Subject: Mirror for parents who carry a baby on their back

Hello,

We sell baby carriers. Parents with a child on their back keep asking how to check on the child without taking the carrier off. We'd like to offer a black pocket mirror that hangs from a small carabiner on the shoulder strap. We expect to sell about 50,000 a year, as a middle-priced accessory.

The wearer lifts the mirror above the shoulder with one hand and tilts it by up to 45 degrees. Held 300 mm from the eyes and 300 mm from the child, it must show the whole face, about 150 mm. It has to travel at least 350 mm from its resting place, but no more than 400 mm, because a child is close by. The pull should stay below 2 N until it reaches its end. Let go, it must return by itself, leave no loose cord, and not sag while the wearer walks.

Without its clip, the mirror should be no more than 65 mm across and 20 mm thick, to suit a palm. The whole product should weigh less than 40 g.

The carabiner goes on a loop of webbing 2 mm thick. Please keep it under 70 mm long. Its gate should open at least 12 mm, with no more than 6 N of thumb force at the tip, and shut by itself.

Children grab things. Everything between the strap and the mirror must bear a 50 N tug with the mirror drawn right out.

It will be used about ten times a day for three years, in drizzle and against sweaty clothing. It is neither a toy nor climbing equipment.

Regards,
Product manager, carriers

The designer's answer:

## What one hand has to do

The hand draws the mirror up, tilts it and lets go. Nothing may need locking or winding. Three loads follow: the mirror's own weight as the wearer walks, a light pull in use, and a 50 N tug at full reach. Ten uses a day for three years is about 11,000 cycles for the return and the gate.

## A whole face in a palm-sized disc

With equal distances to eye and child, a flat mirror shows twice its projected width. Even a 60 mm disc, about the most that fits a 65 mm body, shows only 2 × 60 × cos 45° = 85 mm when tilted. The face needs 150 mm.

A convex mirror does it. I take a stock 50 mm acrylic disc with a 300 mm radius. Tilted, it shows 2 × 35 = 70 mm by its width, and its curve adds 2 × (2 × 25/300) × 300 = 100 mm, so about 170 mm. The image is smaller, which is acceptable for a glance.

The housing is 55 mm across. Its round rim stands 1.4 mm above the mirror's edge and about 0.35 mm above its crown, so the mirror doesn't lie on its face.

## No cord left hanging

An elastic cord that doubles its length would leave at least 350 mm hanging beside the child. A spring reel leaves none.

The reel could hang at the clip, but that puts a second body on the strap, with its own cover. Behind the mirror, the housing's floor is the cover and the hand holds both. The price is more weight on the cord: about 23 g by estimate, or 0.23 N.

## Four turns round the spring

A small drum beside the spring is the obvious reel. At 12 mm it needs 395/(π × 12.8), or about ten turns. A spring preloaded by five turns would then triple its pull over the stroke, and the cord would have to wind over itself or need a wide channel.

I put the spring inside a 30 mm drum instead. Four turns of 0.8 mm cord lie in one layer, 4.1 mm wide in a 5.5 mm channel. With the last part turn, the travel is 395 mm.

The spring is stainless strip, 0.15 × 5 mm and about 980 mm long. Its torque is EIθ/L. Five turns of preload give 190,000 × 0.00141 × 31.4/980 = 8.6 N·mm, or 0.56 N at the cord's 15.4 mm radius. That is more than twice the hanging weight. After nine turns it is 1.0 N, at about 830 MPa in a strip whose proof stress is over 1,600 MPa.

At full reach the cord runs straight from its hole in the drum through the eyelet, and its inner knot takes the tug. The spring still has a few turns in hand, so it never becomes the stop.

## Keeping a thin cord in its channel

Cord that slips over a flange jams the reel. The 35.6 mm flanges therefore run 0.54 to 0.67 mm from the case wall, less than the cord's 0.8 mm. Play in the bearings can add 0.11 mm on one side. The eyelet needs a flat bay 6 mm wide to clear the spool. Left open, the bay would widen the gap to as much as 1.3 mm, and a slack cord could slip past the flange, jam and hang beside the child. So the case fills the bay below the eyelet and the housing fills it above, which still lets the eyelet be laid in. There the gap is 18.35 - 17.8 = 0.55 mm at the lower flange and 18.25 - 17.8 = 0.45 mm at the upper one.

The spool's floor and lid are its two bearings on a 5 mm post. A slot for the spring's inner end splits the post into two prongs, so a socket in the housing backs their tips against a tug. A 0.9 mm wall keeps the spring's coils away from the cord's knot.

Outside, a 5 mm end stop seats in the mouth of the eyelet, whose bore is 1.6 mm. It holds the outer knot, and its 3.4 mm eye takes both turns of a stock 22 mm split ring.

## A gate that shuts itself

The carabiner is 5.5 mm aluminium rod, about 60 × 31 mm. If the load sits right beside the gate, 23 mm from the spine, the rod sees 50 × 23/16.3 = 70 MPa in bending. Aged 6063 yields at about 170 MPa.

A torsion spring on the hinge would be simplest. Beside the 2.2 mm hinge flat in a 5 mm gate, though, there is room for one turn of 0.7 mm wire. Swung 47 degrees, that turn, some 7 mm of wire round the rivet, would reach 206,000 × 0.82 × 0.7/(2 × 7), or over 8,000 MPa. A finer wire that survived would be too weak.

So a coil spring lies in the gate's bore and presses a steel pusher against a ledge of the body, 3 mm to the inner side of the rivet. The force acts on a lever of about 2.9 mm. It rises from 15 to 36 N, which gives 15 × 2.85/28 = 1.5 N at the tip when shut and 36 × 2.9/28 = 3.7 N when open. Friction brings the last figure to about 4.4 N by estimate.

The gate stops against the spine, with 15 mm clear. Its slotted tip straddles the flat nose, and 45 degree lead-ins guide it on.

## Processes for 50,000 a year

Housing and case are moulded in ABS, which welds ultrasonically. Each comes from two plain mould halves, with 1 degree of draft on the main walls, and the case has a weld ridge on its rim. The housing is painted black. Spool, lid and end stop are moulded in acetal, because they slide. The spool needs two side slides for its channel, and the end stop a side pin.

The carabiner body is bent soft, pressed flat at its ends, aged, trimmed, tumbled and anodised. Its tightest bend is 8 mm in radius. The gate is bored from 6061 rod, then cross-drilled and sawn in one clamping. The pusher comes from a progressive die and is hardened. The rivet is cold headed, and both springs are coiled. The tape ring is cut on a steel-rule die.

Mirror, cord, eyelet and split ring are bought.

## Closing the reel under tension

1. Knot and wind the cord on the spool, put in the spring and press in the lid.
2. Thread the eyelet and the end stop on the cord and knot its end.
3. Set the spool half way down the post and wind on five turns with a pin key in the flange's two holes. Push it home and lay the eyelet in its open notch. The end stop now holds the preload.
4. Weld on the housing, whose tongue shuts the eyelet in and fills the bay above it. Lay in the tape and press on the mirror.
5. Load the gate with spring and pusher, line up the holes in a jig and set the rivet.
6. Thread the ring through the end stop and clip the carabiner into it.

## Against the brief

- **View of 150 mm:** met, about 170 mm at 45 degrees of tilt.
- **Travel of 350 to 400 mm:** 395 mm as drawn, but the upper limit isn't shown. The 5 mm left must cover the knots' scatter and the nylon's stretch, so the cord has to be shortened.
- **Pull below 2 N:** likely, but to be measured. With the mirror tilted, the cord bends 97 degrees in the eyelet; at an assumed friction of 0.25, 1.0 N becomes 1.0 × e^(0.25 × 1.69) = 1.5 N. Before friction it passes 2 N only in the last 0.5 mm, as the cord straightens into its stop.
- **Return, no loose cord, no sag:** to be tested. The spring is strong enough by the sums, 0.56 N against 0.23 N, but the widest gap at the flanges is 0.78 mm with the bearings' play, too near the 0.8 mm cord, so the flanges have to grow; to be tried while walking and with the cord let go slack.
- **65 mm across, 20 mm thick:** met, 59 mm over the end stop and 16 mm.
- **Below 40 g:** met, 32 g.
- **Carabiner under 70 mm, opening 12 mm, 6 N:** met, 60 mm, 15 mm and about 4.4 N. The 2 mm webbing passes the 15 mm gap.
- **50 N tug:** to be tested. The carabiner has ample margin, at 70 of 170 MPa. The end stop's eye sees 50 × 2.65/(π × 1.8) = 23 MPa, some 35 with its curve, of acetal's 65. The cord, its knots, the split ring and the slotted post are untried.
- **Three years' use:** to be tested. The gate spring should last about 68,000 openings by estimate.
- **Drizzle and sweat:** to be tested. The reel is unsealed, with a stainless spring; the gate spring, pusher and split ring are only plated.
- **Middle price:** not costed; parts, moulds and assembly have to be priced.

One weak spot can't stay, and with it a need is missed: a child caught in the cord must come free. Child-care standards limit free cords to about 220 mm; this one is longer, though only while someone holds it out, and that may be the child. Between end stop and split ring it needs a breakaway link that bears the 50 N tug but parts by about 60 N, as window-blind cords must. Its form and material have still to be worked out, and so narrow a band has to be tested, new and worn.

The others are still open. The lid's 0.1 mm press is within moulding scatter, but the welded housing keeps even a loose lid in its seat. The short spigot and the socket have no draft, and the mould's faces at the eyelet notch shut at only 1 degree, so they will wear. The lid's fit has to be set on first mouldings. Before the moulds are ordered, the spigot and socket need draft, and the notch's flanks more of it.

## Cord that could catch a child

The model that follows doesn't have the breakaway link yet. That holds up its release, because without the link cord can stay round a child's neck.

design.py (build123d, millimetres) builds the pieces and their assembly, and ends with product, the parts list, where each made piece names the folder of its shop programs. Its other words: bodies: what moves as one, the first standing still; joins: how the copies of a body hold; joints: a tree, each at 0 in the pose drawn; flexible: thin and springy; stops: copies that meet at the end of a range; loops: pins that close a linkage; couples: gears, screws, belts and cables; springs: their two ends; cables: drawn only; order: each copy with the way it comes from, and how far; show: about six seconds of the product at work; set: formed after fitting; slack: loose by nature, but captive; along: threaded on before the wire is fixed; in_place: wound, tied or threaded where it sits; yearly: how many are made in a year; spec: the ratings, loads, sizes and flows of such a product.

FILE: design.py
"""Retractable clip-on mirror for the shoulder strap of a baby carrier: a convex mirror on a cord reel, with split ring and carabiner."""
from math import acos, asin, cos, degrees, radians, sin, tan

from build123d import *


DRAFT, INNER_ROUND, LEAD_IN = 1, 0.3, 0.3  # of the mouldings

# Housing and mirror; z = 0 is the housing's back
HOUSING_D, HOUSING_H = 55, 5
RIM_W, BACK_ROUND = 2.3, 2
HOUSING_WALL = 1.6
DISH_DEPTH, SOCKET_DEPTH, SOCKET_D = 1.1, 1.4, 5  # the dished floor locates the case, and its socket backs the post against a tug
SEAT_PLAY = 0.15  # a side
VENT_D, VENT_R = 1.2, 10  # lets the air behind the mirror out through the reel
MIRROR_D = 50  # a stock size
MIRROR_T, MIRROR_CURVE = 1.5, 300
TAPE_OD, TAPE_ID, TAPE_T = 49, 42, 0.5

# Reel; the cord leaves along +x
CASE_D, CASE_H, CASE_WALL, CASE_FLOOR, CASE_ROUND = 40, 10.9, 1.5, 1.3, 2
BAY_X, BAY_W, PORT_Z = 19, 6, 5.4  # a flat bay keeps the eyelet clear of the spool
RIDGE_W, RIDGE_H, RIDGE_ARC = 0.6, 0.3, 330  # energy director; drawn unmelted, though welding closes this gap
POST_D, POST_SLOT = 5, 1.2
THRUST_D, THRUST_H = 8, 0.3
EYELET_D, EYELET_BORE, EYELET_FLANGE, EYELET_L, EYELET_LIP, EYELET_MOUTH = 3, 1.6, 4.4, 2.6, 0.5, 0.9
NOTCH_PLAY = 0.1
FLANGE_D, FLANGE_T, FLANGE_RIM, CHANNEL_W = 35.6, 1.1, 0.95, 5.5
DRUM_D, DRUM_WALL, KNOT_ROOM, CHAMBER_WALL, HOOK_SLIT = 30, 1.2, 2.5, 0.9, 1.2
SPOOL_BORE, LID_BORE, LID_PRESS = 5.2, 5.1, 0.1  # the two bearings on the drafted post
LID_FLAT_GAP = 0.6  # a flat on the lid's rim keeps the moulding gate's vestige off the drum; the gap is too narrow for the cord
WINDING_D, WINDING_R = 1.2, 16.3  # holes in the upper flange for the pin key that winds and holds the preload
CORD_TURNS = 4  # 395 mm: from the strap to above the shoulder; beside a child the stroke stays under 400
CORD_D, CORD_PITCH, CORD_HOLE, KNOT_D = 0.8, 0.82, 1, 2.2  # the knots' tails are fused
STRIP_T, STRIP_W = 0.15, 5  # pulls the cord with 0.55 N at rest and 1 N at full stroke, at 460 to 840 MPa
SPIRAL_R, SPIRAL_TURNS, PRELOAD_TURNS = 5.2, 20, 5  # 4 turns are left at full stroke
HOOK_R, HOOK_LEG = 4.5 * STRIP_T, 1.5
STOP_D, STOP_L, STOP_NOSE, POCKET_D, POCKET_X = 5, 4.4, 0.4, 2.6, 2.6
EYE_D, EYE_WALL, EYE_T, EYE_ROUND, EYE_X = 3.4, 1.9, 3, 0.5, 6.5  # the eye takes both turns of a stock split ring

SPOOL_Z = CASE_FLOOR + THRUST_H
LID_Z = FLANGE_T + CHANNEL_W
SPOOL_H = LID_Z + FLANGE_T
HOUSING_Z = CASE_H + RIDGE_H
BAY_FLOOR = PORT_Z - EYELET_FLANGE / 2 - INNER_ROUND  # the case fills the bay up to here, past the lower flange
BAY_FILL = CASE_H - PORT_Z - EYELET_FLANGE / 2 - NOTCH_PLAY  # the housing fills it this far down, past the upper flange
POST_H = CASE_H + SOCKET_DEPTH - DISH_DEPTH - 0.1
CORD_R = (DRUM_D + CORD_D) / 2
CORD_HOLE_Z = LID_Z - POCKET_D / 2
KNOT_X = POCKET_X - (POCKET_D - KNOT_D) / 2
PORT_X = BAY_X + CASE_WALL / 2 - (CASE_H - PORT_Z) * tan(radians(DRAFT))
CORD_LEAVES = degrees(acos(CORD_R / PORT_X))  # where the cord runs off the drum
SPOOL_SWING = 360 * CORD_TURNS + CORD_LEAVES  # until the cord runs straight from its hole through the eyelet
STROKE = CORD_R * (radians(360 * CORD_TURNS) + tan(radians(CORD_LEAVES))) - (PORT_X - CORD_R)
SPOOL_TURN = CORD_LEAVES - 90
DRUM_IN = DRUM_D / 2 - DRUM_WALL
LID_FLAT_X = LID_FLAT_GAP - DRUM_IN
CHAMBER_R = DRUM_IN - KNOT_ROOM - CHAMBER_WALL
TAIL_R = POST_D / 2 + 0.25
SLOT_ANGLE = degrees(asin((POST_SLOT / 2 + HOOK_R - STRIP_T / 2) / TAIL_R))
TAIL_HALF = TAIL_R * cos(radians(SLOT_ANGLE))

# Split ring
RING_D, RING_WIRE, RING_PITCH = 22, 1.4, 1.1  # the wire is pressed oval
RING_TURN, RING_SLANT = 328, 30
RING_CROSSOVER = 30
RING_R = (RING_D - RING_WIRE) / 2

# Carabiner; the origin is the rivet, and the shut gate lies along +x
ROD_D = 5.5
FLAT_T, FLAT_W = 0.4 * ROD_D, 1.96 * ROD_D
RUN_OUT = 1.2 * ROD_D  # from flat to round
ROD_HEADING, TONGUE_STOCK, HINGE_FLAT, NOSE_FLAT = 195, 3, 7, 8
NARROW_END = (8, 149)  # radius and angle; the rod bears no tighter bend
ROD_BENDS = [0.9, NARROW_END, (45, 5), 31, (12, 81), (20, 24), (8, 39)]  # straights and bends from hinge to nose
TONGUE_R, INNER_EDGE, HINGE_KNEE_IN, HINGE_KNEE_OUT = 2.4, -3.7, -6.5, -3.7
NOSE_IN, NOSE_OUT, NOSE_KNEE_IN, NOSE_KNEE_OUT = -3, 2.2, (31.6, -3.6), 31.7
NOSE_LAND, NOSE_LEAD_L, NOSE_LEAD_R = 0.2, 1.2, 2  # 45 degree lead-ins catch the gate's tip 1.1 to either side; it has 0.7 of play
NOTCH_X, NOTCH_R, NOTCH_ANGLE = -0.4, 0.6, 55  # the pusher's seat in the ledge
GATE_D, GATE_L, GATE_BACK, GATE_CHAMFER = 5, 31, 3, 0.3
SLOT_W, SLOT_SLANT, HINGE_ROOT, NOSE_ROOT = FLAT_T + 0.15, 35, 7.4, 24.7
BORE_D, BORE_END, DRILL_POINT = 3.7, 22.5, 140
RIVET_D, RIVET_HOLE, HEAD_D, HEAD_H = 1.5, 1.55, 2.7, 0.6
TAIL_D, TAIL_H, TAIL_BORE = 2.3, 0.3, 1  # semi-tubular, so that setting neither swells the shank nor pinches the gate
PUSHER_T, PUSHER_W, PUSHER_LEG = 0.6, 2, 4.5
PUSHER_BEND, PUSHER_ANGLE = 1.2, 80
SHOULDER_W, SHOULDER_L, PEG_W, PEG_L = 3.1, 1.2, 1.8, 3  # the peg rides in the coil, so the shoulders stay off the bore
COIL_D, COIL_WIRE, COIL_TURNS, COIL_X, COIL_FREE = 3.5, 0.7, 13.5, 7.5, 16.8  # 1.8 N at the gate's tip when shut, 4.4 N when open
GATE_SWING, PUSHER_SWING = 46.6, 51.4  # the gate's tip meets the spine

COIL_L = BORE_END - COIL_X
HEEL = Vector(NOTCH_X, -TONGUE_R - NOTCH_R)
HEEL_BACK = (NOTCH_R**2 - PUSHER_T**2 / 4) ** 0.5
PUSHER_WEB = (-HEEL.Y - 2 * PUSHER_BEND * (1 - cos(radians(PUSHER_ANGLE)))) / sin(radians(PUSHER_ANGLE))

REEL_TURN, STOP_ROLL, RING_SWING, RING_LEAN, RING_SPIN = 69, -38, -57, -9, -88
RING_CROSSING = (-16, -7, 0)  # where the carabiner passes through the ring
CLIP_AT, CLIP_TURN, CLIP_PITCH, CLIP_ROLL = (34.9, 40.3, 6.3), 23.3, 4.4, 2.4

ON_BASE = (Align.CENTER, Align.CENTER, Align.MIN)


def way(angle):
    return Vector(cos(radians(angle)), sin(radians(angle)))


def bent(start, heading, steps):
    """Centre line of bent stock. A step is a straight's length, or (radius, angle), positive to the left."""
    at, along = Vector(start), way(heading)
    with BuildLine(mode=Mode.PRIVATE) as line:
        for step in steps:
            edge = JernArc(at, along, *step) if isinstance(step, tuple) else Line(at, at + along * step)
            at, along = edge @ 1, edge % 1
    return line.wire()


def sag(r):
    return MIRROR_CURVE - (MIRROR_CURVE**2 - r**2) ** 0.5


def seat(r):
    """Height of the mirror's seat in the housing, which slopes as the mirror's back does."""
    return HOUSING_WALL + (MIRROR_D / 2 - r) * (TAPE_OD + TAPE_ID) / 4 / MIRROR_CURVE


def vent():
    return Pos(-VENT_R, 0, -DISH_DEPTH) * Cylinder(VENT_D / 2, HOUSING_WALL, align=ON_BASE, mode=Mode.PRIVATE)


def make_housing():
    """A tray with a round rim. Its dished floor is the reel's cover, with a socket for the post and a tongue that shuts the eyelet in."""
    outer, rim_z = HOUSING_D / 2, HOUSING_H - RIM_W / 2
    dish, socket, seat_in = CASE_D / 2 - CASE_WALL - SEAT_PLAY, SOCKET_D / 2, TAPE_ID / 2 - 0.5
    with BuildPart() as housing:
        with BuildSketch(Plane.XY.offset(rim_z)):
            Circle(outer)
        extrude(amount=-rim_z, taper=DRAFT)
        fillet(housing.edges().sort_by(Axis.Z)[0], BACK_ROUND)
        with BuildSketch(Plane.XY.offset(rim_z)):
            Circle(outer - RIM_W)
        extrude(amount=HOUSING_WALL - rim_z, taper=DRAFT, mode=Mode.SUBTRACT)
        fillet(housing.edges(Select.LAST).sort_by(Axis.Z)[0], INNER_ROUND)
        with BuildSketch(Plane.XZ), Locations((outer - RIM_W / 2, rim_z)):
            Circle(RIM_W / 2)
            split(bisect_by=Plane.XZ.offset(-rim_z), keep=Keep.BOTTOM)
        revolve(axis=Axis.Z)
        with BuildSketch(Plane.XZ):
            Polygon((seat_in - 1, HOUSING_WALL), (MIRROR_D / 2, HOUSING_WALL), (seat_in, seat(seat_in)), align=None)
            with Locations((socket, 0)):
                Rectangle(dish - socket, DISH_DEPTH, align=(Align.MIN, Align.MAX))
            chamfer(vertices().group_by(Axis.Y)[0], LEAD_IN)
        revolve(axis=Axis.Z)
        with BuildSketch(Plane.XZ):
            with Locations(((dish + socket) / 2, HOUSING_WALL)):
                Trapezoid(dish - socket - HOUSING_WALL, DISH_DEPTH, 45, rotation=180, align=(Align.CENTER, Align.MIN))
            fillet(vertices().group_by(Axis.Y)[0], HOUSING_WALL)
            Rectangle(socket, SOCKET_DEPTH - DISH_DEPTH, align=Align.MIN)
        revolve(axis=Axis.Z, mode=Mode.SUBTRACT)
        with BuildPart():  # the tongue, and the filling of the bay above the eyelet's flange
            with BuildSketch():
                Rectangle(BAY_X + CASE_WALL, EYELET_D, align=(Align.MIN, Align.CENTER))
            extrude(amount=PORT_Z + (EYELET_D + NOTCH_PLAY) / 2 - CASE_H, taper=DRAFT)
            with BuildSketch(Plane.XY.offset(-BAY_FILL)):
                Rectangle(BAY_X, BAY_W, align=(Align.MIN, Align.CENTER))
            extrude(amount=-BAY_FILL, mode=Mode.SUBTRACT)
            with BuildSketch():
                RectangleRounded(BAY_X - SEAT_PLAY, BAY_W - 2 * SEAT_PLAY, 2 * INNER_ROUND, align=(Align.MIN, Align.CENTER))
            extrude(amount=-BAY_FILL, taper=DRAFT)
            with Locations((0, 0, -BAY_FILL)):
                Cone(dish - SEAT_PLAY + BAY_FILL * tan(radians(DRAFT)), dish - SEAT_PLAY, BAY_FILL, align=ON_BASE, mode=Mode.SUBTRACT)
        add(vent(), mode=Mode.SUBTRACT)
    return housing.part


def make_mirror():
    """A convex meniscus; z = 0 is the edge of its back."""
    edge, crown = MIRROR_D / 2, sag(MIRROR_D / 2)
    with BuildPart() as mirror:
        with BuildSketch(Plane.XZ):
            with BuildLine():
                TangentArc((0, crown), (edge, 0), tangent=(1, 0))
                Line((edge, 0), (edge, MIRROR_T))
                TangentArc((0, crown + MIRROR_T), (edge, MIRROR_T), tangent=(1, 0))
                Line((0, crown), (0, crown + MIRROR_T))
            make_face()
        revolve(axis=Axis.Z)
    return mirror.part


def make_tape():
    """As it lies on the sloping seat."""
    inner, outer = TAPE_ID / 2, TAPE_OD / 2
    with BuildPart() as tape:
        with BuildSketch(Plane.XZ):
            Polygon((inner, seat(inner)), (outer, seat(outer)), (outer, seat(outer) + TAPE_T), (inner, seat(inner) + TAPE_T), align=None)
        revolve(axis=Axis.Z)
    return tape.part


def case_form(wall, floor):
    """The case's outside (wall = CASE_WALL) or its room (wall = 0): round, with a flat bay for the eyelet."""
    with BuildPart(mode=Mode.PRIVATE) as form:
        with BuildSketch(Plane.XY.offset(CASE_H)):
            Circle(CASE_D / 2 - CASE_WALL + wall)
        extrude(amount=floor - CASE_H, taper=DRAFT)
        fillet(edges().sort_by(Axis.Z)[0], CASE_ROUND if wall else INNER_ROUND)
        with BuildPart():
            with BuildSketch(Plane.XY.offset(CASE_H)):
                RectangleRounded(BAY_X + wall, BAY_W + 2 * wall, 2 * INNER_ROUND + wall, align=(Align.MIN, Align.CENTER))
            extrude(amount=(floor if wall else BAY_FLOOR) - CASE_H, taper=DRAFT)
            fillet(edges().group_by(Axis.Z)[0], CASE_WALL if wall else INNER_ROUND)
    return form.part


def port_notch():
    """Open to the rim, so that the cord is laid in with its eyelet and end stop already on it."""
    width = EYELET_D + NOTCH_PLAY
    with BuildPart(mode=Mode.PRIVATE) as notch:
        with BuildSketch(Plane.YZ.offset(PORT_X)), Locations((0, PORT_Z)):
            Circle(width / 2)
            Trapezoid(width, CASE_H - PORT_Z, 90 + DRAFT, align=(Align.CENTER, Align.MIN))
        extrude(amount=CASE_WALL, both=True)
    return notch.part


def make_case():
    """A cup with a weld ridge on its rim, a thrust ring, a slotted post and a notch for the eyelet."""
    slot_floor = SPOOL_Z + FLANGE_T
    with BuildPart() as case:
        add(case_form(CASE_WALL, 0))
        add([case_form(0, CASE_FLOOR), port_notch()], mode=Mode.SUBTRACT)
        with BuildSketch(Plane.XZ.rotated((0, 0, 180 - RIDGE_ARC / 2))), Locations(((CASE_D - CASE_WALL) / 2, CASE_H)):
            Trapezoid(RIDGE_W, RIDGE_H, 55, align=(Align.CENTER, Align.MIN))
        revolve(axis=Axis.Z, revolution_arc=RIDGE_ARC)
        with Locations((0, 0, CASE_FLOOR)):
            Cone(THRUST_D / 2 + 2 * THRUST_H, THRUST_D / 2, THRUST_H, align=ON_BASE)
        with Locations((0, 0, SPOOL_Z)):
            Cone(POST_D / 2, POST_D / 2 - (POST_H - SPOOL_Z) * tan(radians(DRAFT / 2)), POST_H - SPOOL_Z, align=ON_BASE)
        chamfer(case.edges(Select.LAST).filter_by(GeomType.CIRCLE).sort_by(Axis.Z)[-1], LEAD_IN)
        with BuildSketch(Plane.YZ.rotated((0, 0, SPOOL_TURN + SLOT_ANGLE))):
            with Locations((0, slot_floor)):
                Trapezoid(POST_SLOT, POST_H - slot_floor, 90 + DRAFT / 2, align=(Align.CENTER, Align.MIN))
            fillet(vertices().group_by(Axis.Y)[0], INNER_ROUND)
            with Locations((0, POST_H)):
                Trapezoid(POST_SLOT + 3 * LEAD_IN, 3 * LEAD_IN, 60, rotation=180, align=(Align.CENTER, Align.MIN))
        extrude(amount=POST_D, both=True, mode=Mode.SUBTRACT)
    return case.part


def make_eyelet():
    """Flanged at both ends, with two trumpet mouths; its axis is x."""
    with BuildPart() as eyelet:
        with BuildSketch():
            with Locations((0, EYELET_BORE / 2)):
                Rectangle(EYELET_L, (EYELET_FLANGE - EYELET_BORE) / 2, align=(Align.CENTER, Align.MIN))
            fillet(vertices().group_by(Axis.Y)[0], EYELET_MOUTH)
            with Locations((0, EYELET_D / 2)):
                Rectangle(EYELET_L - 2 * EYELET_LIP, EYELET_D, align=(Align.CENTER, Align.MIN), mode=Mode.SUBTRACT)
        revolve(axis=Axis.X)
    return eyelet.part


def cord_hole():
    return Pos(0, DRUM_IN - 0.5, CORD_HOLE_Z) * Rot(-90, 0, 0) * Cylinder(CORD_HOLE / 2, DRUM_WALL + 1, align=ON_BASE, mode=Mode.PRIVATE)


def winding_holes():
    return [Pos(x, 0, LID_Z) * Cylinder(WINDING_D / 2, FLANGE_T, align=ON_BASE, mode=Mode.PRIVATE) for x in (-WINDING_R, WINDING_R)]


def make_spool():
    """A thin wall parts the spring's chamber from the groove inside the drum, in which the cord's knot and the spring's hook lie."""
    bore, drum, flange, lean = SPOOL_BORE / 2, DRUM_D / 2, FLANGE_D / 2, CHANNEL_W * tan(radians(DRAFT / 2))
    wall = CHAMBER_R + CHAMBER_WALL
    with BuildPart() as spool:
        with BuildSketch(Plane.XZ):
            Polygon((bore, 0), (flange, 0), (flange, FLANGE_RIM), (drum, FLANGE_T), (drum, LID_Z), (flange, SPOOL_H - FLANGE_RIM),
                    (flange, SPOOL_H), (DRUM_IN, SPOOL_H), (DRUM_IN, LID_Z), (DRUM_IN - lean, FLANGE_T), (wall + lean, FLANGE_T), (wall, LID_Z),
                    (CHAMBER_R, LID_Z), (CHAMBER_R - lean, FLANGE_T), (bore, FLANGE_T), align=None)
            fillet([v for v in vertices() if bore < v.X < flange and (0 < v.Y < CORD_HOLE_Z or v.X == drum)], INNER_ROUND)
            chamfer(vertices().group_by(Axis.X)[0].sort_by(Axis.Y)[0], LEAD_IN)
        revolve(axis=Axis.Z)
        with BuildSketch(Plane.XY.offset(LID_Z)), Locations((-CHAMBER_R - CHAMBER_WALL / 2, HOOK_R - (STRIP_T + CHAMBER_WALL) / 2 - 0.02)):
            Rectangle(2 * CHAMBER_WALL, HOOK_SLIT + CHAMBER_WALL / 2, align=(Align.CENTER, Align.MIN))
            Circle(CHAMBER_WALL / 2, mode=Mode.SUBTRACT)
        extrude(amount=INNER_ROUND - CHANNEL_W, mode=Mode.SUBTRACT)
        add([cord_hole(), *winding_holes()], mode=Mode.SUBTRACT)
    return spool.part


def make_lid():
    """Pressed into the drum and captive under the housing, it shuts spring and knot in and is the spool's second bearing."""
    with BuildPart() as lid:
        Cylinder(DRUM_IN + LID_PRESS / 2, FLANGE_T, align=ON_BASE)
        with Locations((0, 0, FLANGE_T)):
            Cone(THRUST_D / 2 + 2 * THRUST_H, THRUST_D / 2, THRUST_H, align=ON_BASE)
        Hole(LID_BORE / 2)
        chamfer(edges().group_by(Axis.Z)[0], LEAD_IN)
        split(bisect_by=Plane.YZ.offset(LID_FLAT_X))
    return lid.part


def spiral_steps():
    """Hook and tail for the post's slot, half turns of growing radius, and the hook for the chamber's wall."""
    last = CHAMBER_R + CHAMBER_WALL + STRIP_T / 2 - 2 * HOOK_R
    ends = [TAIL_R + HOOK_R, *[SPIRAL_R + (last - SPIRAL_R) * k / (2 * SPIRAL_TURNS) for k in range(2 * SPIRAL_TURNS + 1)]]
    half_turns = [((a + b) / 2, -180) for a, b in zip(ends, ends[1:])]
    return [(HOOK_R, -90), 2 * TAIL_HALF, (HOOK_R, -90 - SLOT_ANGLE), *half_turns, (HOOK_R, 180), HOOK_LEG]


SPIRAL_START, SPIRAL_HEADING = way(180 + 2 * SLOT_ANGLE) * TAIL_R - way(SLOT_ANGLE) * HOOK_R, 90 + SLOT_ANGLE


def make_rewind_spring():
    path = bent(SPIRAL_START, SPIRAL_HEADING, spiral_steps())
    with BuildPart() as spring:
        with BuildSketch(Plane(SPIRAL_START, x_dir=(0, 0, 1), z_dir=way(SPIRAL_HEADING))):
            Rectangle(STRIP_W, STRIP_T)
        sweep(path=path)
    return spring.part


def make_cord():
    """The turns on the drum, with the end that is knotted in its groove."""
    rise = CORD_PITCH * CORD_TURNS
    with BuildPart() as cord:
        with BuildLine():
            turns = Helix(CORD_PITCH, rise, CORD_R, center=(0, 0, CORD_HOLE_Z - rise))
        with BuildSketch(Plane(turns @ 0, z_dir=turns % 0)):
            Circle(CORD_D / 2)
        sweep(is_frenet=True)
        with BuildSketch(Plane.YZ.offset(CORD_R + 0.2)), Locations((0, CORD_HOLE_Z)):
            Circle(CORD_D / 2 - 0.02)
        extrude(amount=DRUM_IN - CORD_R - 1)
        with Locations((DRUM_IN - KNOT_D / 2, 0, CORD_HOLE_Z)):
            Sphere(KNOT_D / 2)
    return cord.part


def make_knot():
    with BuildPart() as knot:
        Sphere(KNOT_D / 2)
    return knot.part


def knot_pocket():
    with BuildPart(mode=Mode.PRIVATE) as pocket:
        with BuildSketch(Plane.XY.offset(-POCKET_D / 2)), Locations((POCKET_X, 0)):
            Circle(POCKET_D / 2)
        extrude(amount=STOP_D, taper=-DRAFT)
    return pocket.part


def make_end_stop():
    """x = 0 is the eyelet's face, in whose mouth the nose seats."""
    r, mouth = STOP_D / 2, EYELET_BORE / 2 + EYELET_MOUTH * (2 - 2**0.5)
    with BuildPart() as stop:
        with BuildSketch():
            Polygon((-STOP_NOSE, 0), (STOP_L, 0), (STOP_L, (EYE_T - EYE_ROUND) / 2), (STOP_L - 1, r), (r - mouth, r),
                    (-STOP_NOSE, mouth - STOP_NOSE), align=None)
        revolve(axis=Axis.X)
        with BuildPart():
            with Locations((EYE_X, 0)):
                Cylinder(EYE_D / 2 + EYE_WALL, EYE_T)
                Hole(EYE_D / 2)
            fillet(edges().filter_by(GeomType.CIRCLE), EYE_ROUND)
        add(knot_pocket(), mode=Mode.SUBTRACT)
        with BuildSketch(Plane.YZ.offset(POCKET_X)):
            Circle(CORD_HOLE / 2)
        extrude(amount=-STOP_L, mode=Mode.SUBTRACT)
    return stop.part

def make_split_ring():
    """Two flat turns with slanted ends, and the crossover between them."""
    def wire(angle, share):
        return Plane(way(angle) * RING_R + (0, 0, (0.5 - share) * RING_PITCH), x_dir=(0, 0, 1), z_dir=way(angle + 90))

    height = RING_PITCH - 0.02
    with BuildPart() as ring:
        with BuildSketch(*[wire(k / 4 * RING_CROSSOVER, k / 4) for k in range(5)]):
            Ellipse(height / 2, RING_WIRE / 2)
        loft()
        for share, side in ((0, -1), (1, 1)):
            with BuildPart():
                with BuildSketch(wire(share * RING_CROSSOVER, share)):
                    Ellipse(height / 2, RING_WIRE / 2)
                revolve(axis=Axis((0, 0, 0), (0, 0, side)), revolution_arc=RING_TURN)
                with Locations(wire(share * RING_CROSSOVER + side * RING_TURN, share)), Locations(Pos(-side * height / 4, 0, 0) * Rot(0, -RING_SLANT, 0)):
                    Box(height, 2 * RING_WIRE, 4 * height, align=(Align.MIN if side > 0 else Align.MAX, Align.CENTER, Align.CENTER), mode=Mode.SUBTRACT)
    return ring.part


ROD_START = way(ROD_HEADING) * -TONGUE_STOCK
BENDS_START = ROD_START + way(ROD_HEADING) * (HINGE_FLAT + RUN_OUT)


def rod_ends():
    """The round rod's centre line, and a plane at each end of it, with x outward."""
    path = bent(BENDS_START, ROD_HEADING, ROD_BENDS)
    return path, Plane(path @ 0, x_dir=-(path % 0), z_dir=(0, 0, 1)), Plane(path @ 1, x_dir=path % 1, z_dir=(0, 0, 1))


def beside(plane, side):
    return plane.origin + plane.y_dir * side * (ROD_D / 2 + 0.05)

def hinge_trim(notch=NOTCH_R):
    """Outline of the hinge flat, clockwise: outer edge, tongue, notch of the radius given for the pusher, inner edge."""
    end = rod_ends()[1]
    apex = HEEL + way(180 - NOTCH_ANGLE / 2) * NOTCH_R / sin(radians(NOTCH_ANGLE / 2))
    lip = apex + way(-NOTCH_ANGLE) * (apex.Y - INNER_EDGE) / sin(radians(NOTCH_ANGLE))
    sweep_angle = 180 if notch else 150
    with BuildLine(mode=Mode.PRIVATE) as trim:
        FilletPolyline(beside(end, 1), (HINGE_KNEE_OUT, TONGUE_R), (0, TONGUE_R), radius=3)
        tongue = CenterArc((0, 0), TONGUE_R, 90, -sweep_angle)
        if notch:
            FilletPolyline(tongue @ 1, apex, lip, radius=notch)
        else:
            Line(tongue @ 1, lip)
        FilletPolyline(lip, (HINGE_KNEE_IN, INNER_EDGE), beside(end, -1), radius=8)
    return trim.wire()


def nose_trim():
    """Outline of the nose, clockwise: inner edge, slanted seat for the gate, outer edge."""
    end = rod_ends()[2]
    seat = [(NOSE_ROOT - y * tan(radians(SLOT_SLANT)), y) for y in (NOSE_IN, NOSE_OUT)]
    with BuildLine(mode=Mode.PRIVATE) as trim:
        FilletPolyline(beside(end, 1), NOSE_KNEE_IN, *seat, (NOSE_KNEE_OUT, NOSE_OUT), beside(end, -1), radius=[5, 0.5, 0.5, 3])
    return trim.wire()


def nose_edge():
    """A plane on the nose's inner edge, with x along the edge toward the rod."""
    corner = Vector(NOSE_ROOT - NOSE_IN * tan(radians(SLOT_SLANT)), NOSE_IN)
    return Plane(corner, x_dir=Vector(NOSE_KNEE_IN) - corner, z_dir=(0, 0, 1))


def make_body():
    """Bent rod. Each end spreads as it is pressed flat, and is then trimmed to its outline; the nose has a lead-in on both faces."""
    path, hinge, nose = rod_ends()
    with BuildPart() as body:
        with BuildSketch(Plane(hinge.origin, z_dir=hinge.x_dir)):
            Circle(ROD_D / 2)
        sweep(path=path)
        for end, flat, trim in ((hinge, HINGE_FLAT, hinge_trim()), (nose, NOSE_FLAT, nose_trim())):
            with BuildPart():
                with BuildSketch(end):
                    Polygon((0, 0), (RUN_OUT + flat, 0), (RUN_OUT + flat, FLAT_W), (RUN_OUT + 0.1, FLAT_W), (RUN_OUT, FLAT_W / 2), (0, ROD_D / 2), align=None)
                revolve(axis=Axis(end.origin, end.x_dir))
                with BuildSketch(Plane(end.origin, x_dir=end.x_dir, z_dir=end.y_dir)):
                    Polygon((0, 0), (RUN_OUT + flat, 0), (RUN_OUT + flat, FLAT_T / 2), (RUN_OUT, FLAT_T / 2), (0, ROD_D / 2 + 0.05), align=None)
                    mirror(about=Plane.XZ)
                extrude(amount=FLAT_W, both=True, mode=Mode.INTERSECT)
                extrude(Face(trim.close()), amount=ROD_D, both=True, mode=Mode.INTERSECT)
        with BuildPart(mode=Mode.SUBTRACT):
            with BuildSketch(nose_edge().offset(NOSE_LAND / 2)), Locations((0, -NOSE_LEAD_R)):
                SlotCenterToCenter(2 * NOSE_LEAD_L, 2 * NOSE_LEAD_R)
            extrude(amount=ROD_D / 2, taper=-45)
            mirror(about=Plane.XY)
        Hole(RIVET_HOLE / 2)
    return body.part


def make_gate():
    """A bored rod with a slot at each end; the nose slot's slanted root is the shut stop."""
    r, tip = GATE_D / 2, GATE_L - GATE_BACK
    point = BORE_D / 2 / tan(radians(DRILL_POINT / 2))
    with BuildPart() as gate:
        with BuildSketch():
            Polygon((-GATE_BACK, BORE_D / 2), (BORE_END, BORE_D / 2), (BORE_END + point, 0), (tip, 0), (tip, r), (-GATE_BACK, r), align=None)
            chamfer(vertices().group_by(Axis.Y)[-1], GATE_CHAMFER)
        revolve(axis=Axis.X)
        with BuildSketch():
            for root, side in ((HINGE_ROOT, Align.MAX), (NOSE_ROOT, Align.MIN)):
                with Locations(Location((root, 0), SLOT_SLANT)):
                    Rectangle(3 * GATE_D, 4 * GATE_D, align=(side, Align.CENTER))
        extrude(amount=SLOT_W / 2, both=True, mode=Mode.SUBTRACT)
        Hole(RIVET_HOLE / 2)
    return gate.part


def make_rivet(set_tail=True):
    """z = 0 is under the head. The blank's hollow tail is longer by the metal of the rolled flange."""
    tail = TAIL_H if set_tail else TAIL_H * (TAIL_D**2 - TAIL_BORE**2) / (RIVET_D**2 - TAIL_BORE**2)
    with BuildPart() as rivet:
        with BuildSketch(Plane.XZ):
            with BuildLine():
                Polyline((0, HEAD_H), (0, 0), (HEAD_D / 2, 0), (HEAD_D / 2, HEAD_H / 3))
                TangentArc((0, HEAD_H), (HEAD_D / 2, HEAD_H / 3), tangent=(1, 0))
            make_face()
            Rectangle(RIVET_D / 2, GATE_D, align=(Align.MIN, Align.MAX))
            with Locations((TAIL_BORE / 2, -GATE_D)):
                Rectangle(((TAIL_D if set_tail else RIVET_D) - TAIL_BORE) / 2, tail, align=(Align.MIN, Align.MAX))
            if set_tail:
                fillet(vertices().group_by(Axis.Y)[0], TAIL_H / 3)
        revolve(axis=Axis.Z)
    return rivet.part


PUSHER_START = HEEL - (HEEL_BACK, 0)
PUSHER_STEPS = [PUSHER_LEG, (PUSHER_BEND, PUSHER_ANGLE), PUSHER_WEB, (PUSHER_BEND, -PUSHER_ANGLE)]


def make_pusher():
    """A leg outside the gate, a joggle in through its slot, and shoulders and a peg for the spring."""
    path = bent(PUSHER_START, 0, [*PUSHER_STEPS, 1])
    with BuildPart() as pusher:
        with BuildSketch(Plane.YZ.offset(PUSHER_START.X)), Locations((HEEL.Y, 0)):
            Rectangle(PUSHER_T, PUSHER_W)
        sweep(path=path)
        with BuildSketch(Plane.XZ), Locations((COIL_X, 0)):
            RectangleRounded(SHOULDER_L, SHOULDER_W, PUSHER_T / 2, align=(Align.MAX, Align.CENTER))
            Rectangle(PEG_L, PEG_W, align=(Align.MIN, Align.CENTER))
        extrude(amount=PUSHER_T / 2, both=True)
    return pusher.part


def make_gate_spring():
    with BuildPart() as spring:
        Cylinder(COIL_D / 2, COIL_L, align=ON_BASE)
        Hole(COIL_D / 2 - COIL_WIRE)
    return spring.part


REEL = Rot(0, 0, REEL_TURN)
SPOOL = REEL * Pos(0, 0, SPOOL_Z) * Rot(0, 0, SPOOL_TURN)
PORT = REEL * Pos(PORT_X, 0, PORT_Z)
STOP = PORT * Pos(EYELET_L / 2, 0, 0) * Rot(STOP_ROLL, 0, 0)
EYE = STOP * Pos(EYE_X + 0.4, 0, 0)
RING = EYE * Rot(0, 0, RING_SWING) * Pos(RING_R, 0, 0) * Rot(90 + RING_LEAN, 0, 0) * Rot(0, 0, RING_SPIN)
CLIP = Pos(CLIP_AT) * Rot(0, 0, CLIP_TURN) * Rot(0, CLIP_PITCH, 0) * Rot(CLIP_ROLL, 0, 0)
HOUSING = REEL * Pos(0, 0, HOUSING_Z)
MIRROR_Z = seat(TAPE_ID / 2) + TAPE_T - sag(MIRROR_D / 2) + sag(TAPE_ID / 2)
SPIRAL_Z = FLANGE_T + INNER_ROUND + STRIP_W / 2

if __name__ == "__main__":
    assembly = Compound(children=[
        REEL * make_case(),  # Reel case-1
        SPOOL * make_spool(),  # Spool-1
        SPOOL * Pos(0, 0, LID_Z) * make_lid(),  # Spool lid-1
        SPOOL * Pos(0, 0, SPIRAL_Z) * make_rewind_spring(),  # Rewind spring-1
        SPOOL * Rot(0, 0, 90) * make_cord(),  # Cord-1
        PORT * make_eyelet(),  # Eyelet-1
        HOUSING * make_housing(),  # Housing-1
        HOUSING * make_tape(),  # Tape ring-1
        HOUSING * Pos(0, 0, MIRROR_Z) * make_mirror(),  # Mirror-1
        STOP * make_end_stop(),  # End stop-1
        STOP * Pos(KNOT_X, 0, 0) * make_knot(),  # Cord knot-1
        RING * make_split_ring(),  # Split ring-1
        CLIP * make_body(),  # Carabiner body-1
        CLIP * make_gate(),  # Gate-1
        CLIP * Pos(0, 0, GATE_D / 2) * make_rivet(),  # Rivet-1
        CLIP * make_pusher(),  # Pusher-1
        CLIP * Pos(COIL_X, 0, 0) * Rot(0, 90, 0) * make_gate_spring(),  # Gate spring-1
    ])


def at(frame, *point):
    return (frame * Pos(*point)).position


def along(frame, *direction):
    return at(frame, *direction) - frame.position


UP, PULL, PIVOT = (0, 0, 1), along(REEL, 1, 0, 0), along(CLIP, 0, 0, -1)

product = {
    "name": "Retractable clip-on mirror",
    "yearly": 50000,
    "pieces": {
        "Reel case": {"folder": "case", "material": "ABS", "finish": "black plastic"},
        "Spool": {"folder": "spool", "material": "acetal (POM)", "finish": "white plastic"},
        "Spool lid": {"folder": "lid", "material": "acetal (POM)", "finish": "white plastic"},
        "Rewind spring": {"folder": "rewind_spring", "material": "stainless spring steel 301", "finish": "stainless steel", "flexible": True},
        "Cord": {"bought": "braided nylon cord 0.8 x 450", "material": "nylon cord", "finish": "black", "flexible": True},
        "Eyelet": {"bought": "flanged cord eyelet 3 x 2.6, bore 1.6, nickel-plated brass", "material": "brass", "finish": "nickel"},
        "Housing": {"folder": "housing", "material": "ABS", "finish": "black paint"},
        "Tape ring": {"folder": "tape", "material": "foam", "finish": "grey"},  # adhesive on both sides
        "Mirror": {"bought": "convex acrylic mirror 50 x 1.5, R300, aluminised and painted behind", "material": "acrylic", "finish": "chrome"},
        "End stop": {"folder": "end_stop", "material": "acetal (POM)", "finish": "black plastic"},
        "Cord knot": {"bought": "knot in the cord's end", "material": "nylon cord", "finish": "black"},  # tied in the same cord, not bought apart
        "Split ring": {"bought": "split ring 22 x 1.4, nickel-plated", "material": "spring steel", "finish": "nickel"},
        "Carabiner body": {"folder": "body", "material": "aluminium 6063-T6", "finish": "black anodised"},
        "Gate": {"folder": "gate", "material": "aluminium 6061-T6", "finish": "polished aluminium"},
        "Rivet": {"folder": "rivet", "material": "stainless steel 304", "finish": "stainless steel", "set": True},
        "Pusher": {"folder": "pusher", "material": "steel C45", "finish": "nickel"},
        "Gate spring": {"folder": "gate_spring", "material": "spring steel", "finish": "zinc steel"},
    },
    "bodies": {
        "carabiner": ["Carabiner body-1"],
        "reel": ["Reel case-1", "Eyelet-1", "Housing-1", "Tape ring-1", "Mirror-1", "Rewind spring-1"],
        "spool": ["Spool-1", "Spool lid-1", "Cord-1"],
        "end stop": ["End stop-1", "Cord knot-1"],
        "ring": ["Split ring-1"],
        "gate": ["Gate-1", "Rivet-1", "Gate spring-1"],
        "pusher": ["Pusher-1"],
    },
    "joins": [
        ["Housing-1", "Reel case-1", "weld"],  # ultrasonic
        ["Tape ring-1", "Housing-1", "glue"],  # the tape's own adhesive
        ["Mirror-1", "Tape ring-1", "glue"],
        ["Spool lid-1", "Spool-1", "press"],
        ["Cord-1", "Spool-1", "tie"],
        ["Rivet-1", "Gate-1", "stake"],
    ],
    "joints": [
        # The pull is an unguided cord that leaves in any direction, and ends when its inner knot bears on the drum
        {"name": "pull", "type": "slide", "on": "end stop", "moves": "reel", "at": STOP.position, "axis": -PULL, "range": [0, STROKE]},
        {"name": "spool", "type": "hinge", "on": "reel", "moves": "spool", "at": SPOOL.position, "axis": (0, 0, -1), "range": [0, SPOOL_SWING]},
        # Both links are loose every way: the ring also runs along the carabiner, and the end stop twists on its cord
        {"name": "eye", "type": "hinge", "on": "ring", "moves": "end stop", "at": EYE.position, "axis": along(EYE, 0, 0, 1), "slack": True},
        {"name": "link", "type": "ball", "on": "carabiner", "moves": "ring", "at": at(CLIP, RING_CROSSING), "axis": along(CLIP, 1, 1, 0), "slack": True},
        {"name": "gate", "type": "hinge", "on": "carabiner", "moves": "gate", "at": CLIP.position, "axis": PIVOT, "range": [0, GATE_SWING]},
        {"name": "pusher", "type": "hinge", "on": "carabiner", "moves": "pusher", "at": at(CLIP, HEEL), "axis": PIVOT, "range": [0, PUSHER_SWING]},
    ],
    "stops": [
        {"joint": "pull", "at": 0, "between": ["End stop-1", "Eyelet-1"]},
        {"joint": "gate", "at": 0, "between": ["Gate-1", "Carabiner body-1"]},
        {"joint": "gate", "at": GATE_SWING, "between": ["Gate-1", "Carabiner body-1"]},
    ],
    "loops": [{"type": "slot", "between": ["gate", "pusher"], "at": at(CLIP, COIL_X, 0, 0), "axis": PIVOT, "along": along(CLIP, 1, 0, 0)}],
    # The hand drives outward and the spool only inward; the ratio is the mean, as it falls in the last 38 degrees
    "couples": [{"follows": "pull", "drive": "spool", "ratio": STROKE / SPOOL_SWING, "cable": True}],
    "springs": [
        {"copy": "Gate spring-1", "from": ["pusher", at(CLIP, COIL_X, 0, 0)], "to": ["gate", at(CLIP, BORE_END, 0, 0)]},
        {"copy": "Rewind spring-1", "from": ["reel", at(SPOOL, SPIRAL_START + (0, 0, SPIRAL_Z))], "to": ["spool", at(SPOOL, -CHAMBER_R - CHAMBER_WALL, -HOOK_LEG, SPIRAL_Z)]},
    ],
    "cables": [{"d": CORD_D, "finish": "black", "through": [
        ["spool", at(SPOOL, 0, CORD_R, CORD_HOLE_Z - CORD_PITCH * CORD_TURNS), along(SPOOL, 1, 0, 0)],
        ["reel", PORT.position, PULL],
        ["end stop", at(STOP, KNOT_X, 0, 0), PULL]]}],
    "order": [
        {"put": ["Reel case-1"]},
        {"group": "spool", "steps": [
            {"put": ["Spool-1"]},
            {"put": ["Cord-1"], "in_place": "wound"},
            {"put": ["Rewind spring-1"], "from": UP, "travel": 10},
            {"put": ["Spool lid-1"], "from": UP, "travel": 10}]},
        {"put": ["@spool"], "from": UP, "travel": 15},  # half way down the post a pin key winds it, and holds it until the eyelet is laid in
        {"group": "cord end", "steps": [
            {"put": ["End stop-1"]},
            {"put": ["Eyelet-1"], "from": -PULL, "travel": 10},
            {"put": ["Cord knot-1"], "in_place": "tied"}]},
        {"put": ["@cord end"], "from": UP, "travel": 15},
        {"put": ["Housing-1"], "from": UP, "travel": 10},
        {"put": ["Tape ring-1"], "from": UP, "travel": 10},
        {"put": ["Mirror-1"], "from": UP, "travel": 10},
        {"group": "carabiner", "steps": [
            {"put": ["Carabiner body-1"]},
            {"group": "gate", "steps": [
                {"put": ["Gate-1"]},
                {"put": ["Gate spring-1"], "from": along(CLIP, -1, 0, 0), "travel": 30},
                {"put": ["Pusher-1"], "from": along(CLIP, -1, 0, 0), "travel": 20}]},
            {"put": ["@gate"], "path": [along(CLIP, 1, -1.5, 0), along(CLIP, 0, -8, 0), along(CLIP, 0, 0, 10)]},
            {"put": ["Rivet-1"], "from": along(CLIP, 0, 0, 1), "travel": 10}]},  # a jig holds the gate against its spring, with the holes in line
        # The ring is threaded on the end stop alone, and the carabiner is clipped into it by its gate
        {"put": ["@carabiner"], "from": along(CLIP, 1, 0, 0), "travel": 20},
        {"put": ["Split ring-1"], "in_place": "threaded"},
    ],
    "spec": {
        "grams": 32,
        "work": [{"drive": "spool", "by": "spring", "out": "pull", "travel": STROKE, "newtons": 0.35}],
        "loads": [{"on": "End stop-1", "newtons": 50, "way": PULL, "at": EYE.position},
                  {"on": "Carabiner body-1", "newtons": 50, "way": along(CLIP, 1, 0, 0), "at": at(CLIP, 34, -17, 0)}],
    },
    "show": [
        {"move": {"gate": GATE_SWING}, "seconds": 1},
        {"move": {"gate": 0}, "seconds": 0.5},
        {"move": {"spool": 0.6 * SPOOL_SWING}, "seconds": 2.5},
        {"move": {"spool": 0}, "seconds": 2},
    ],
}
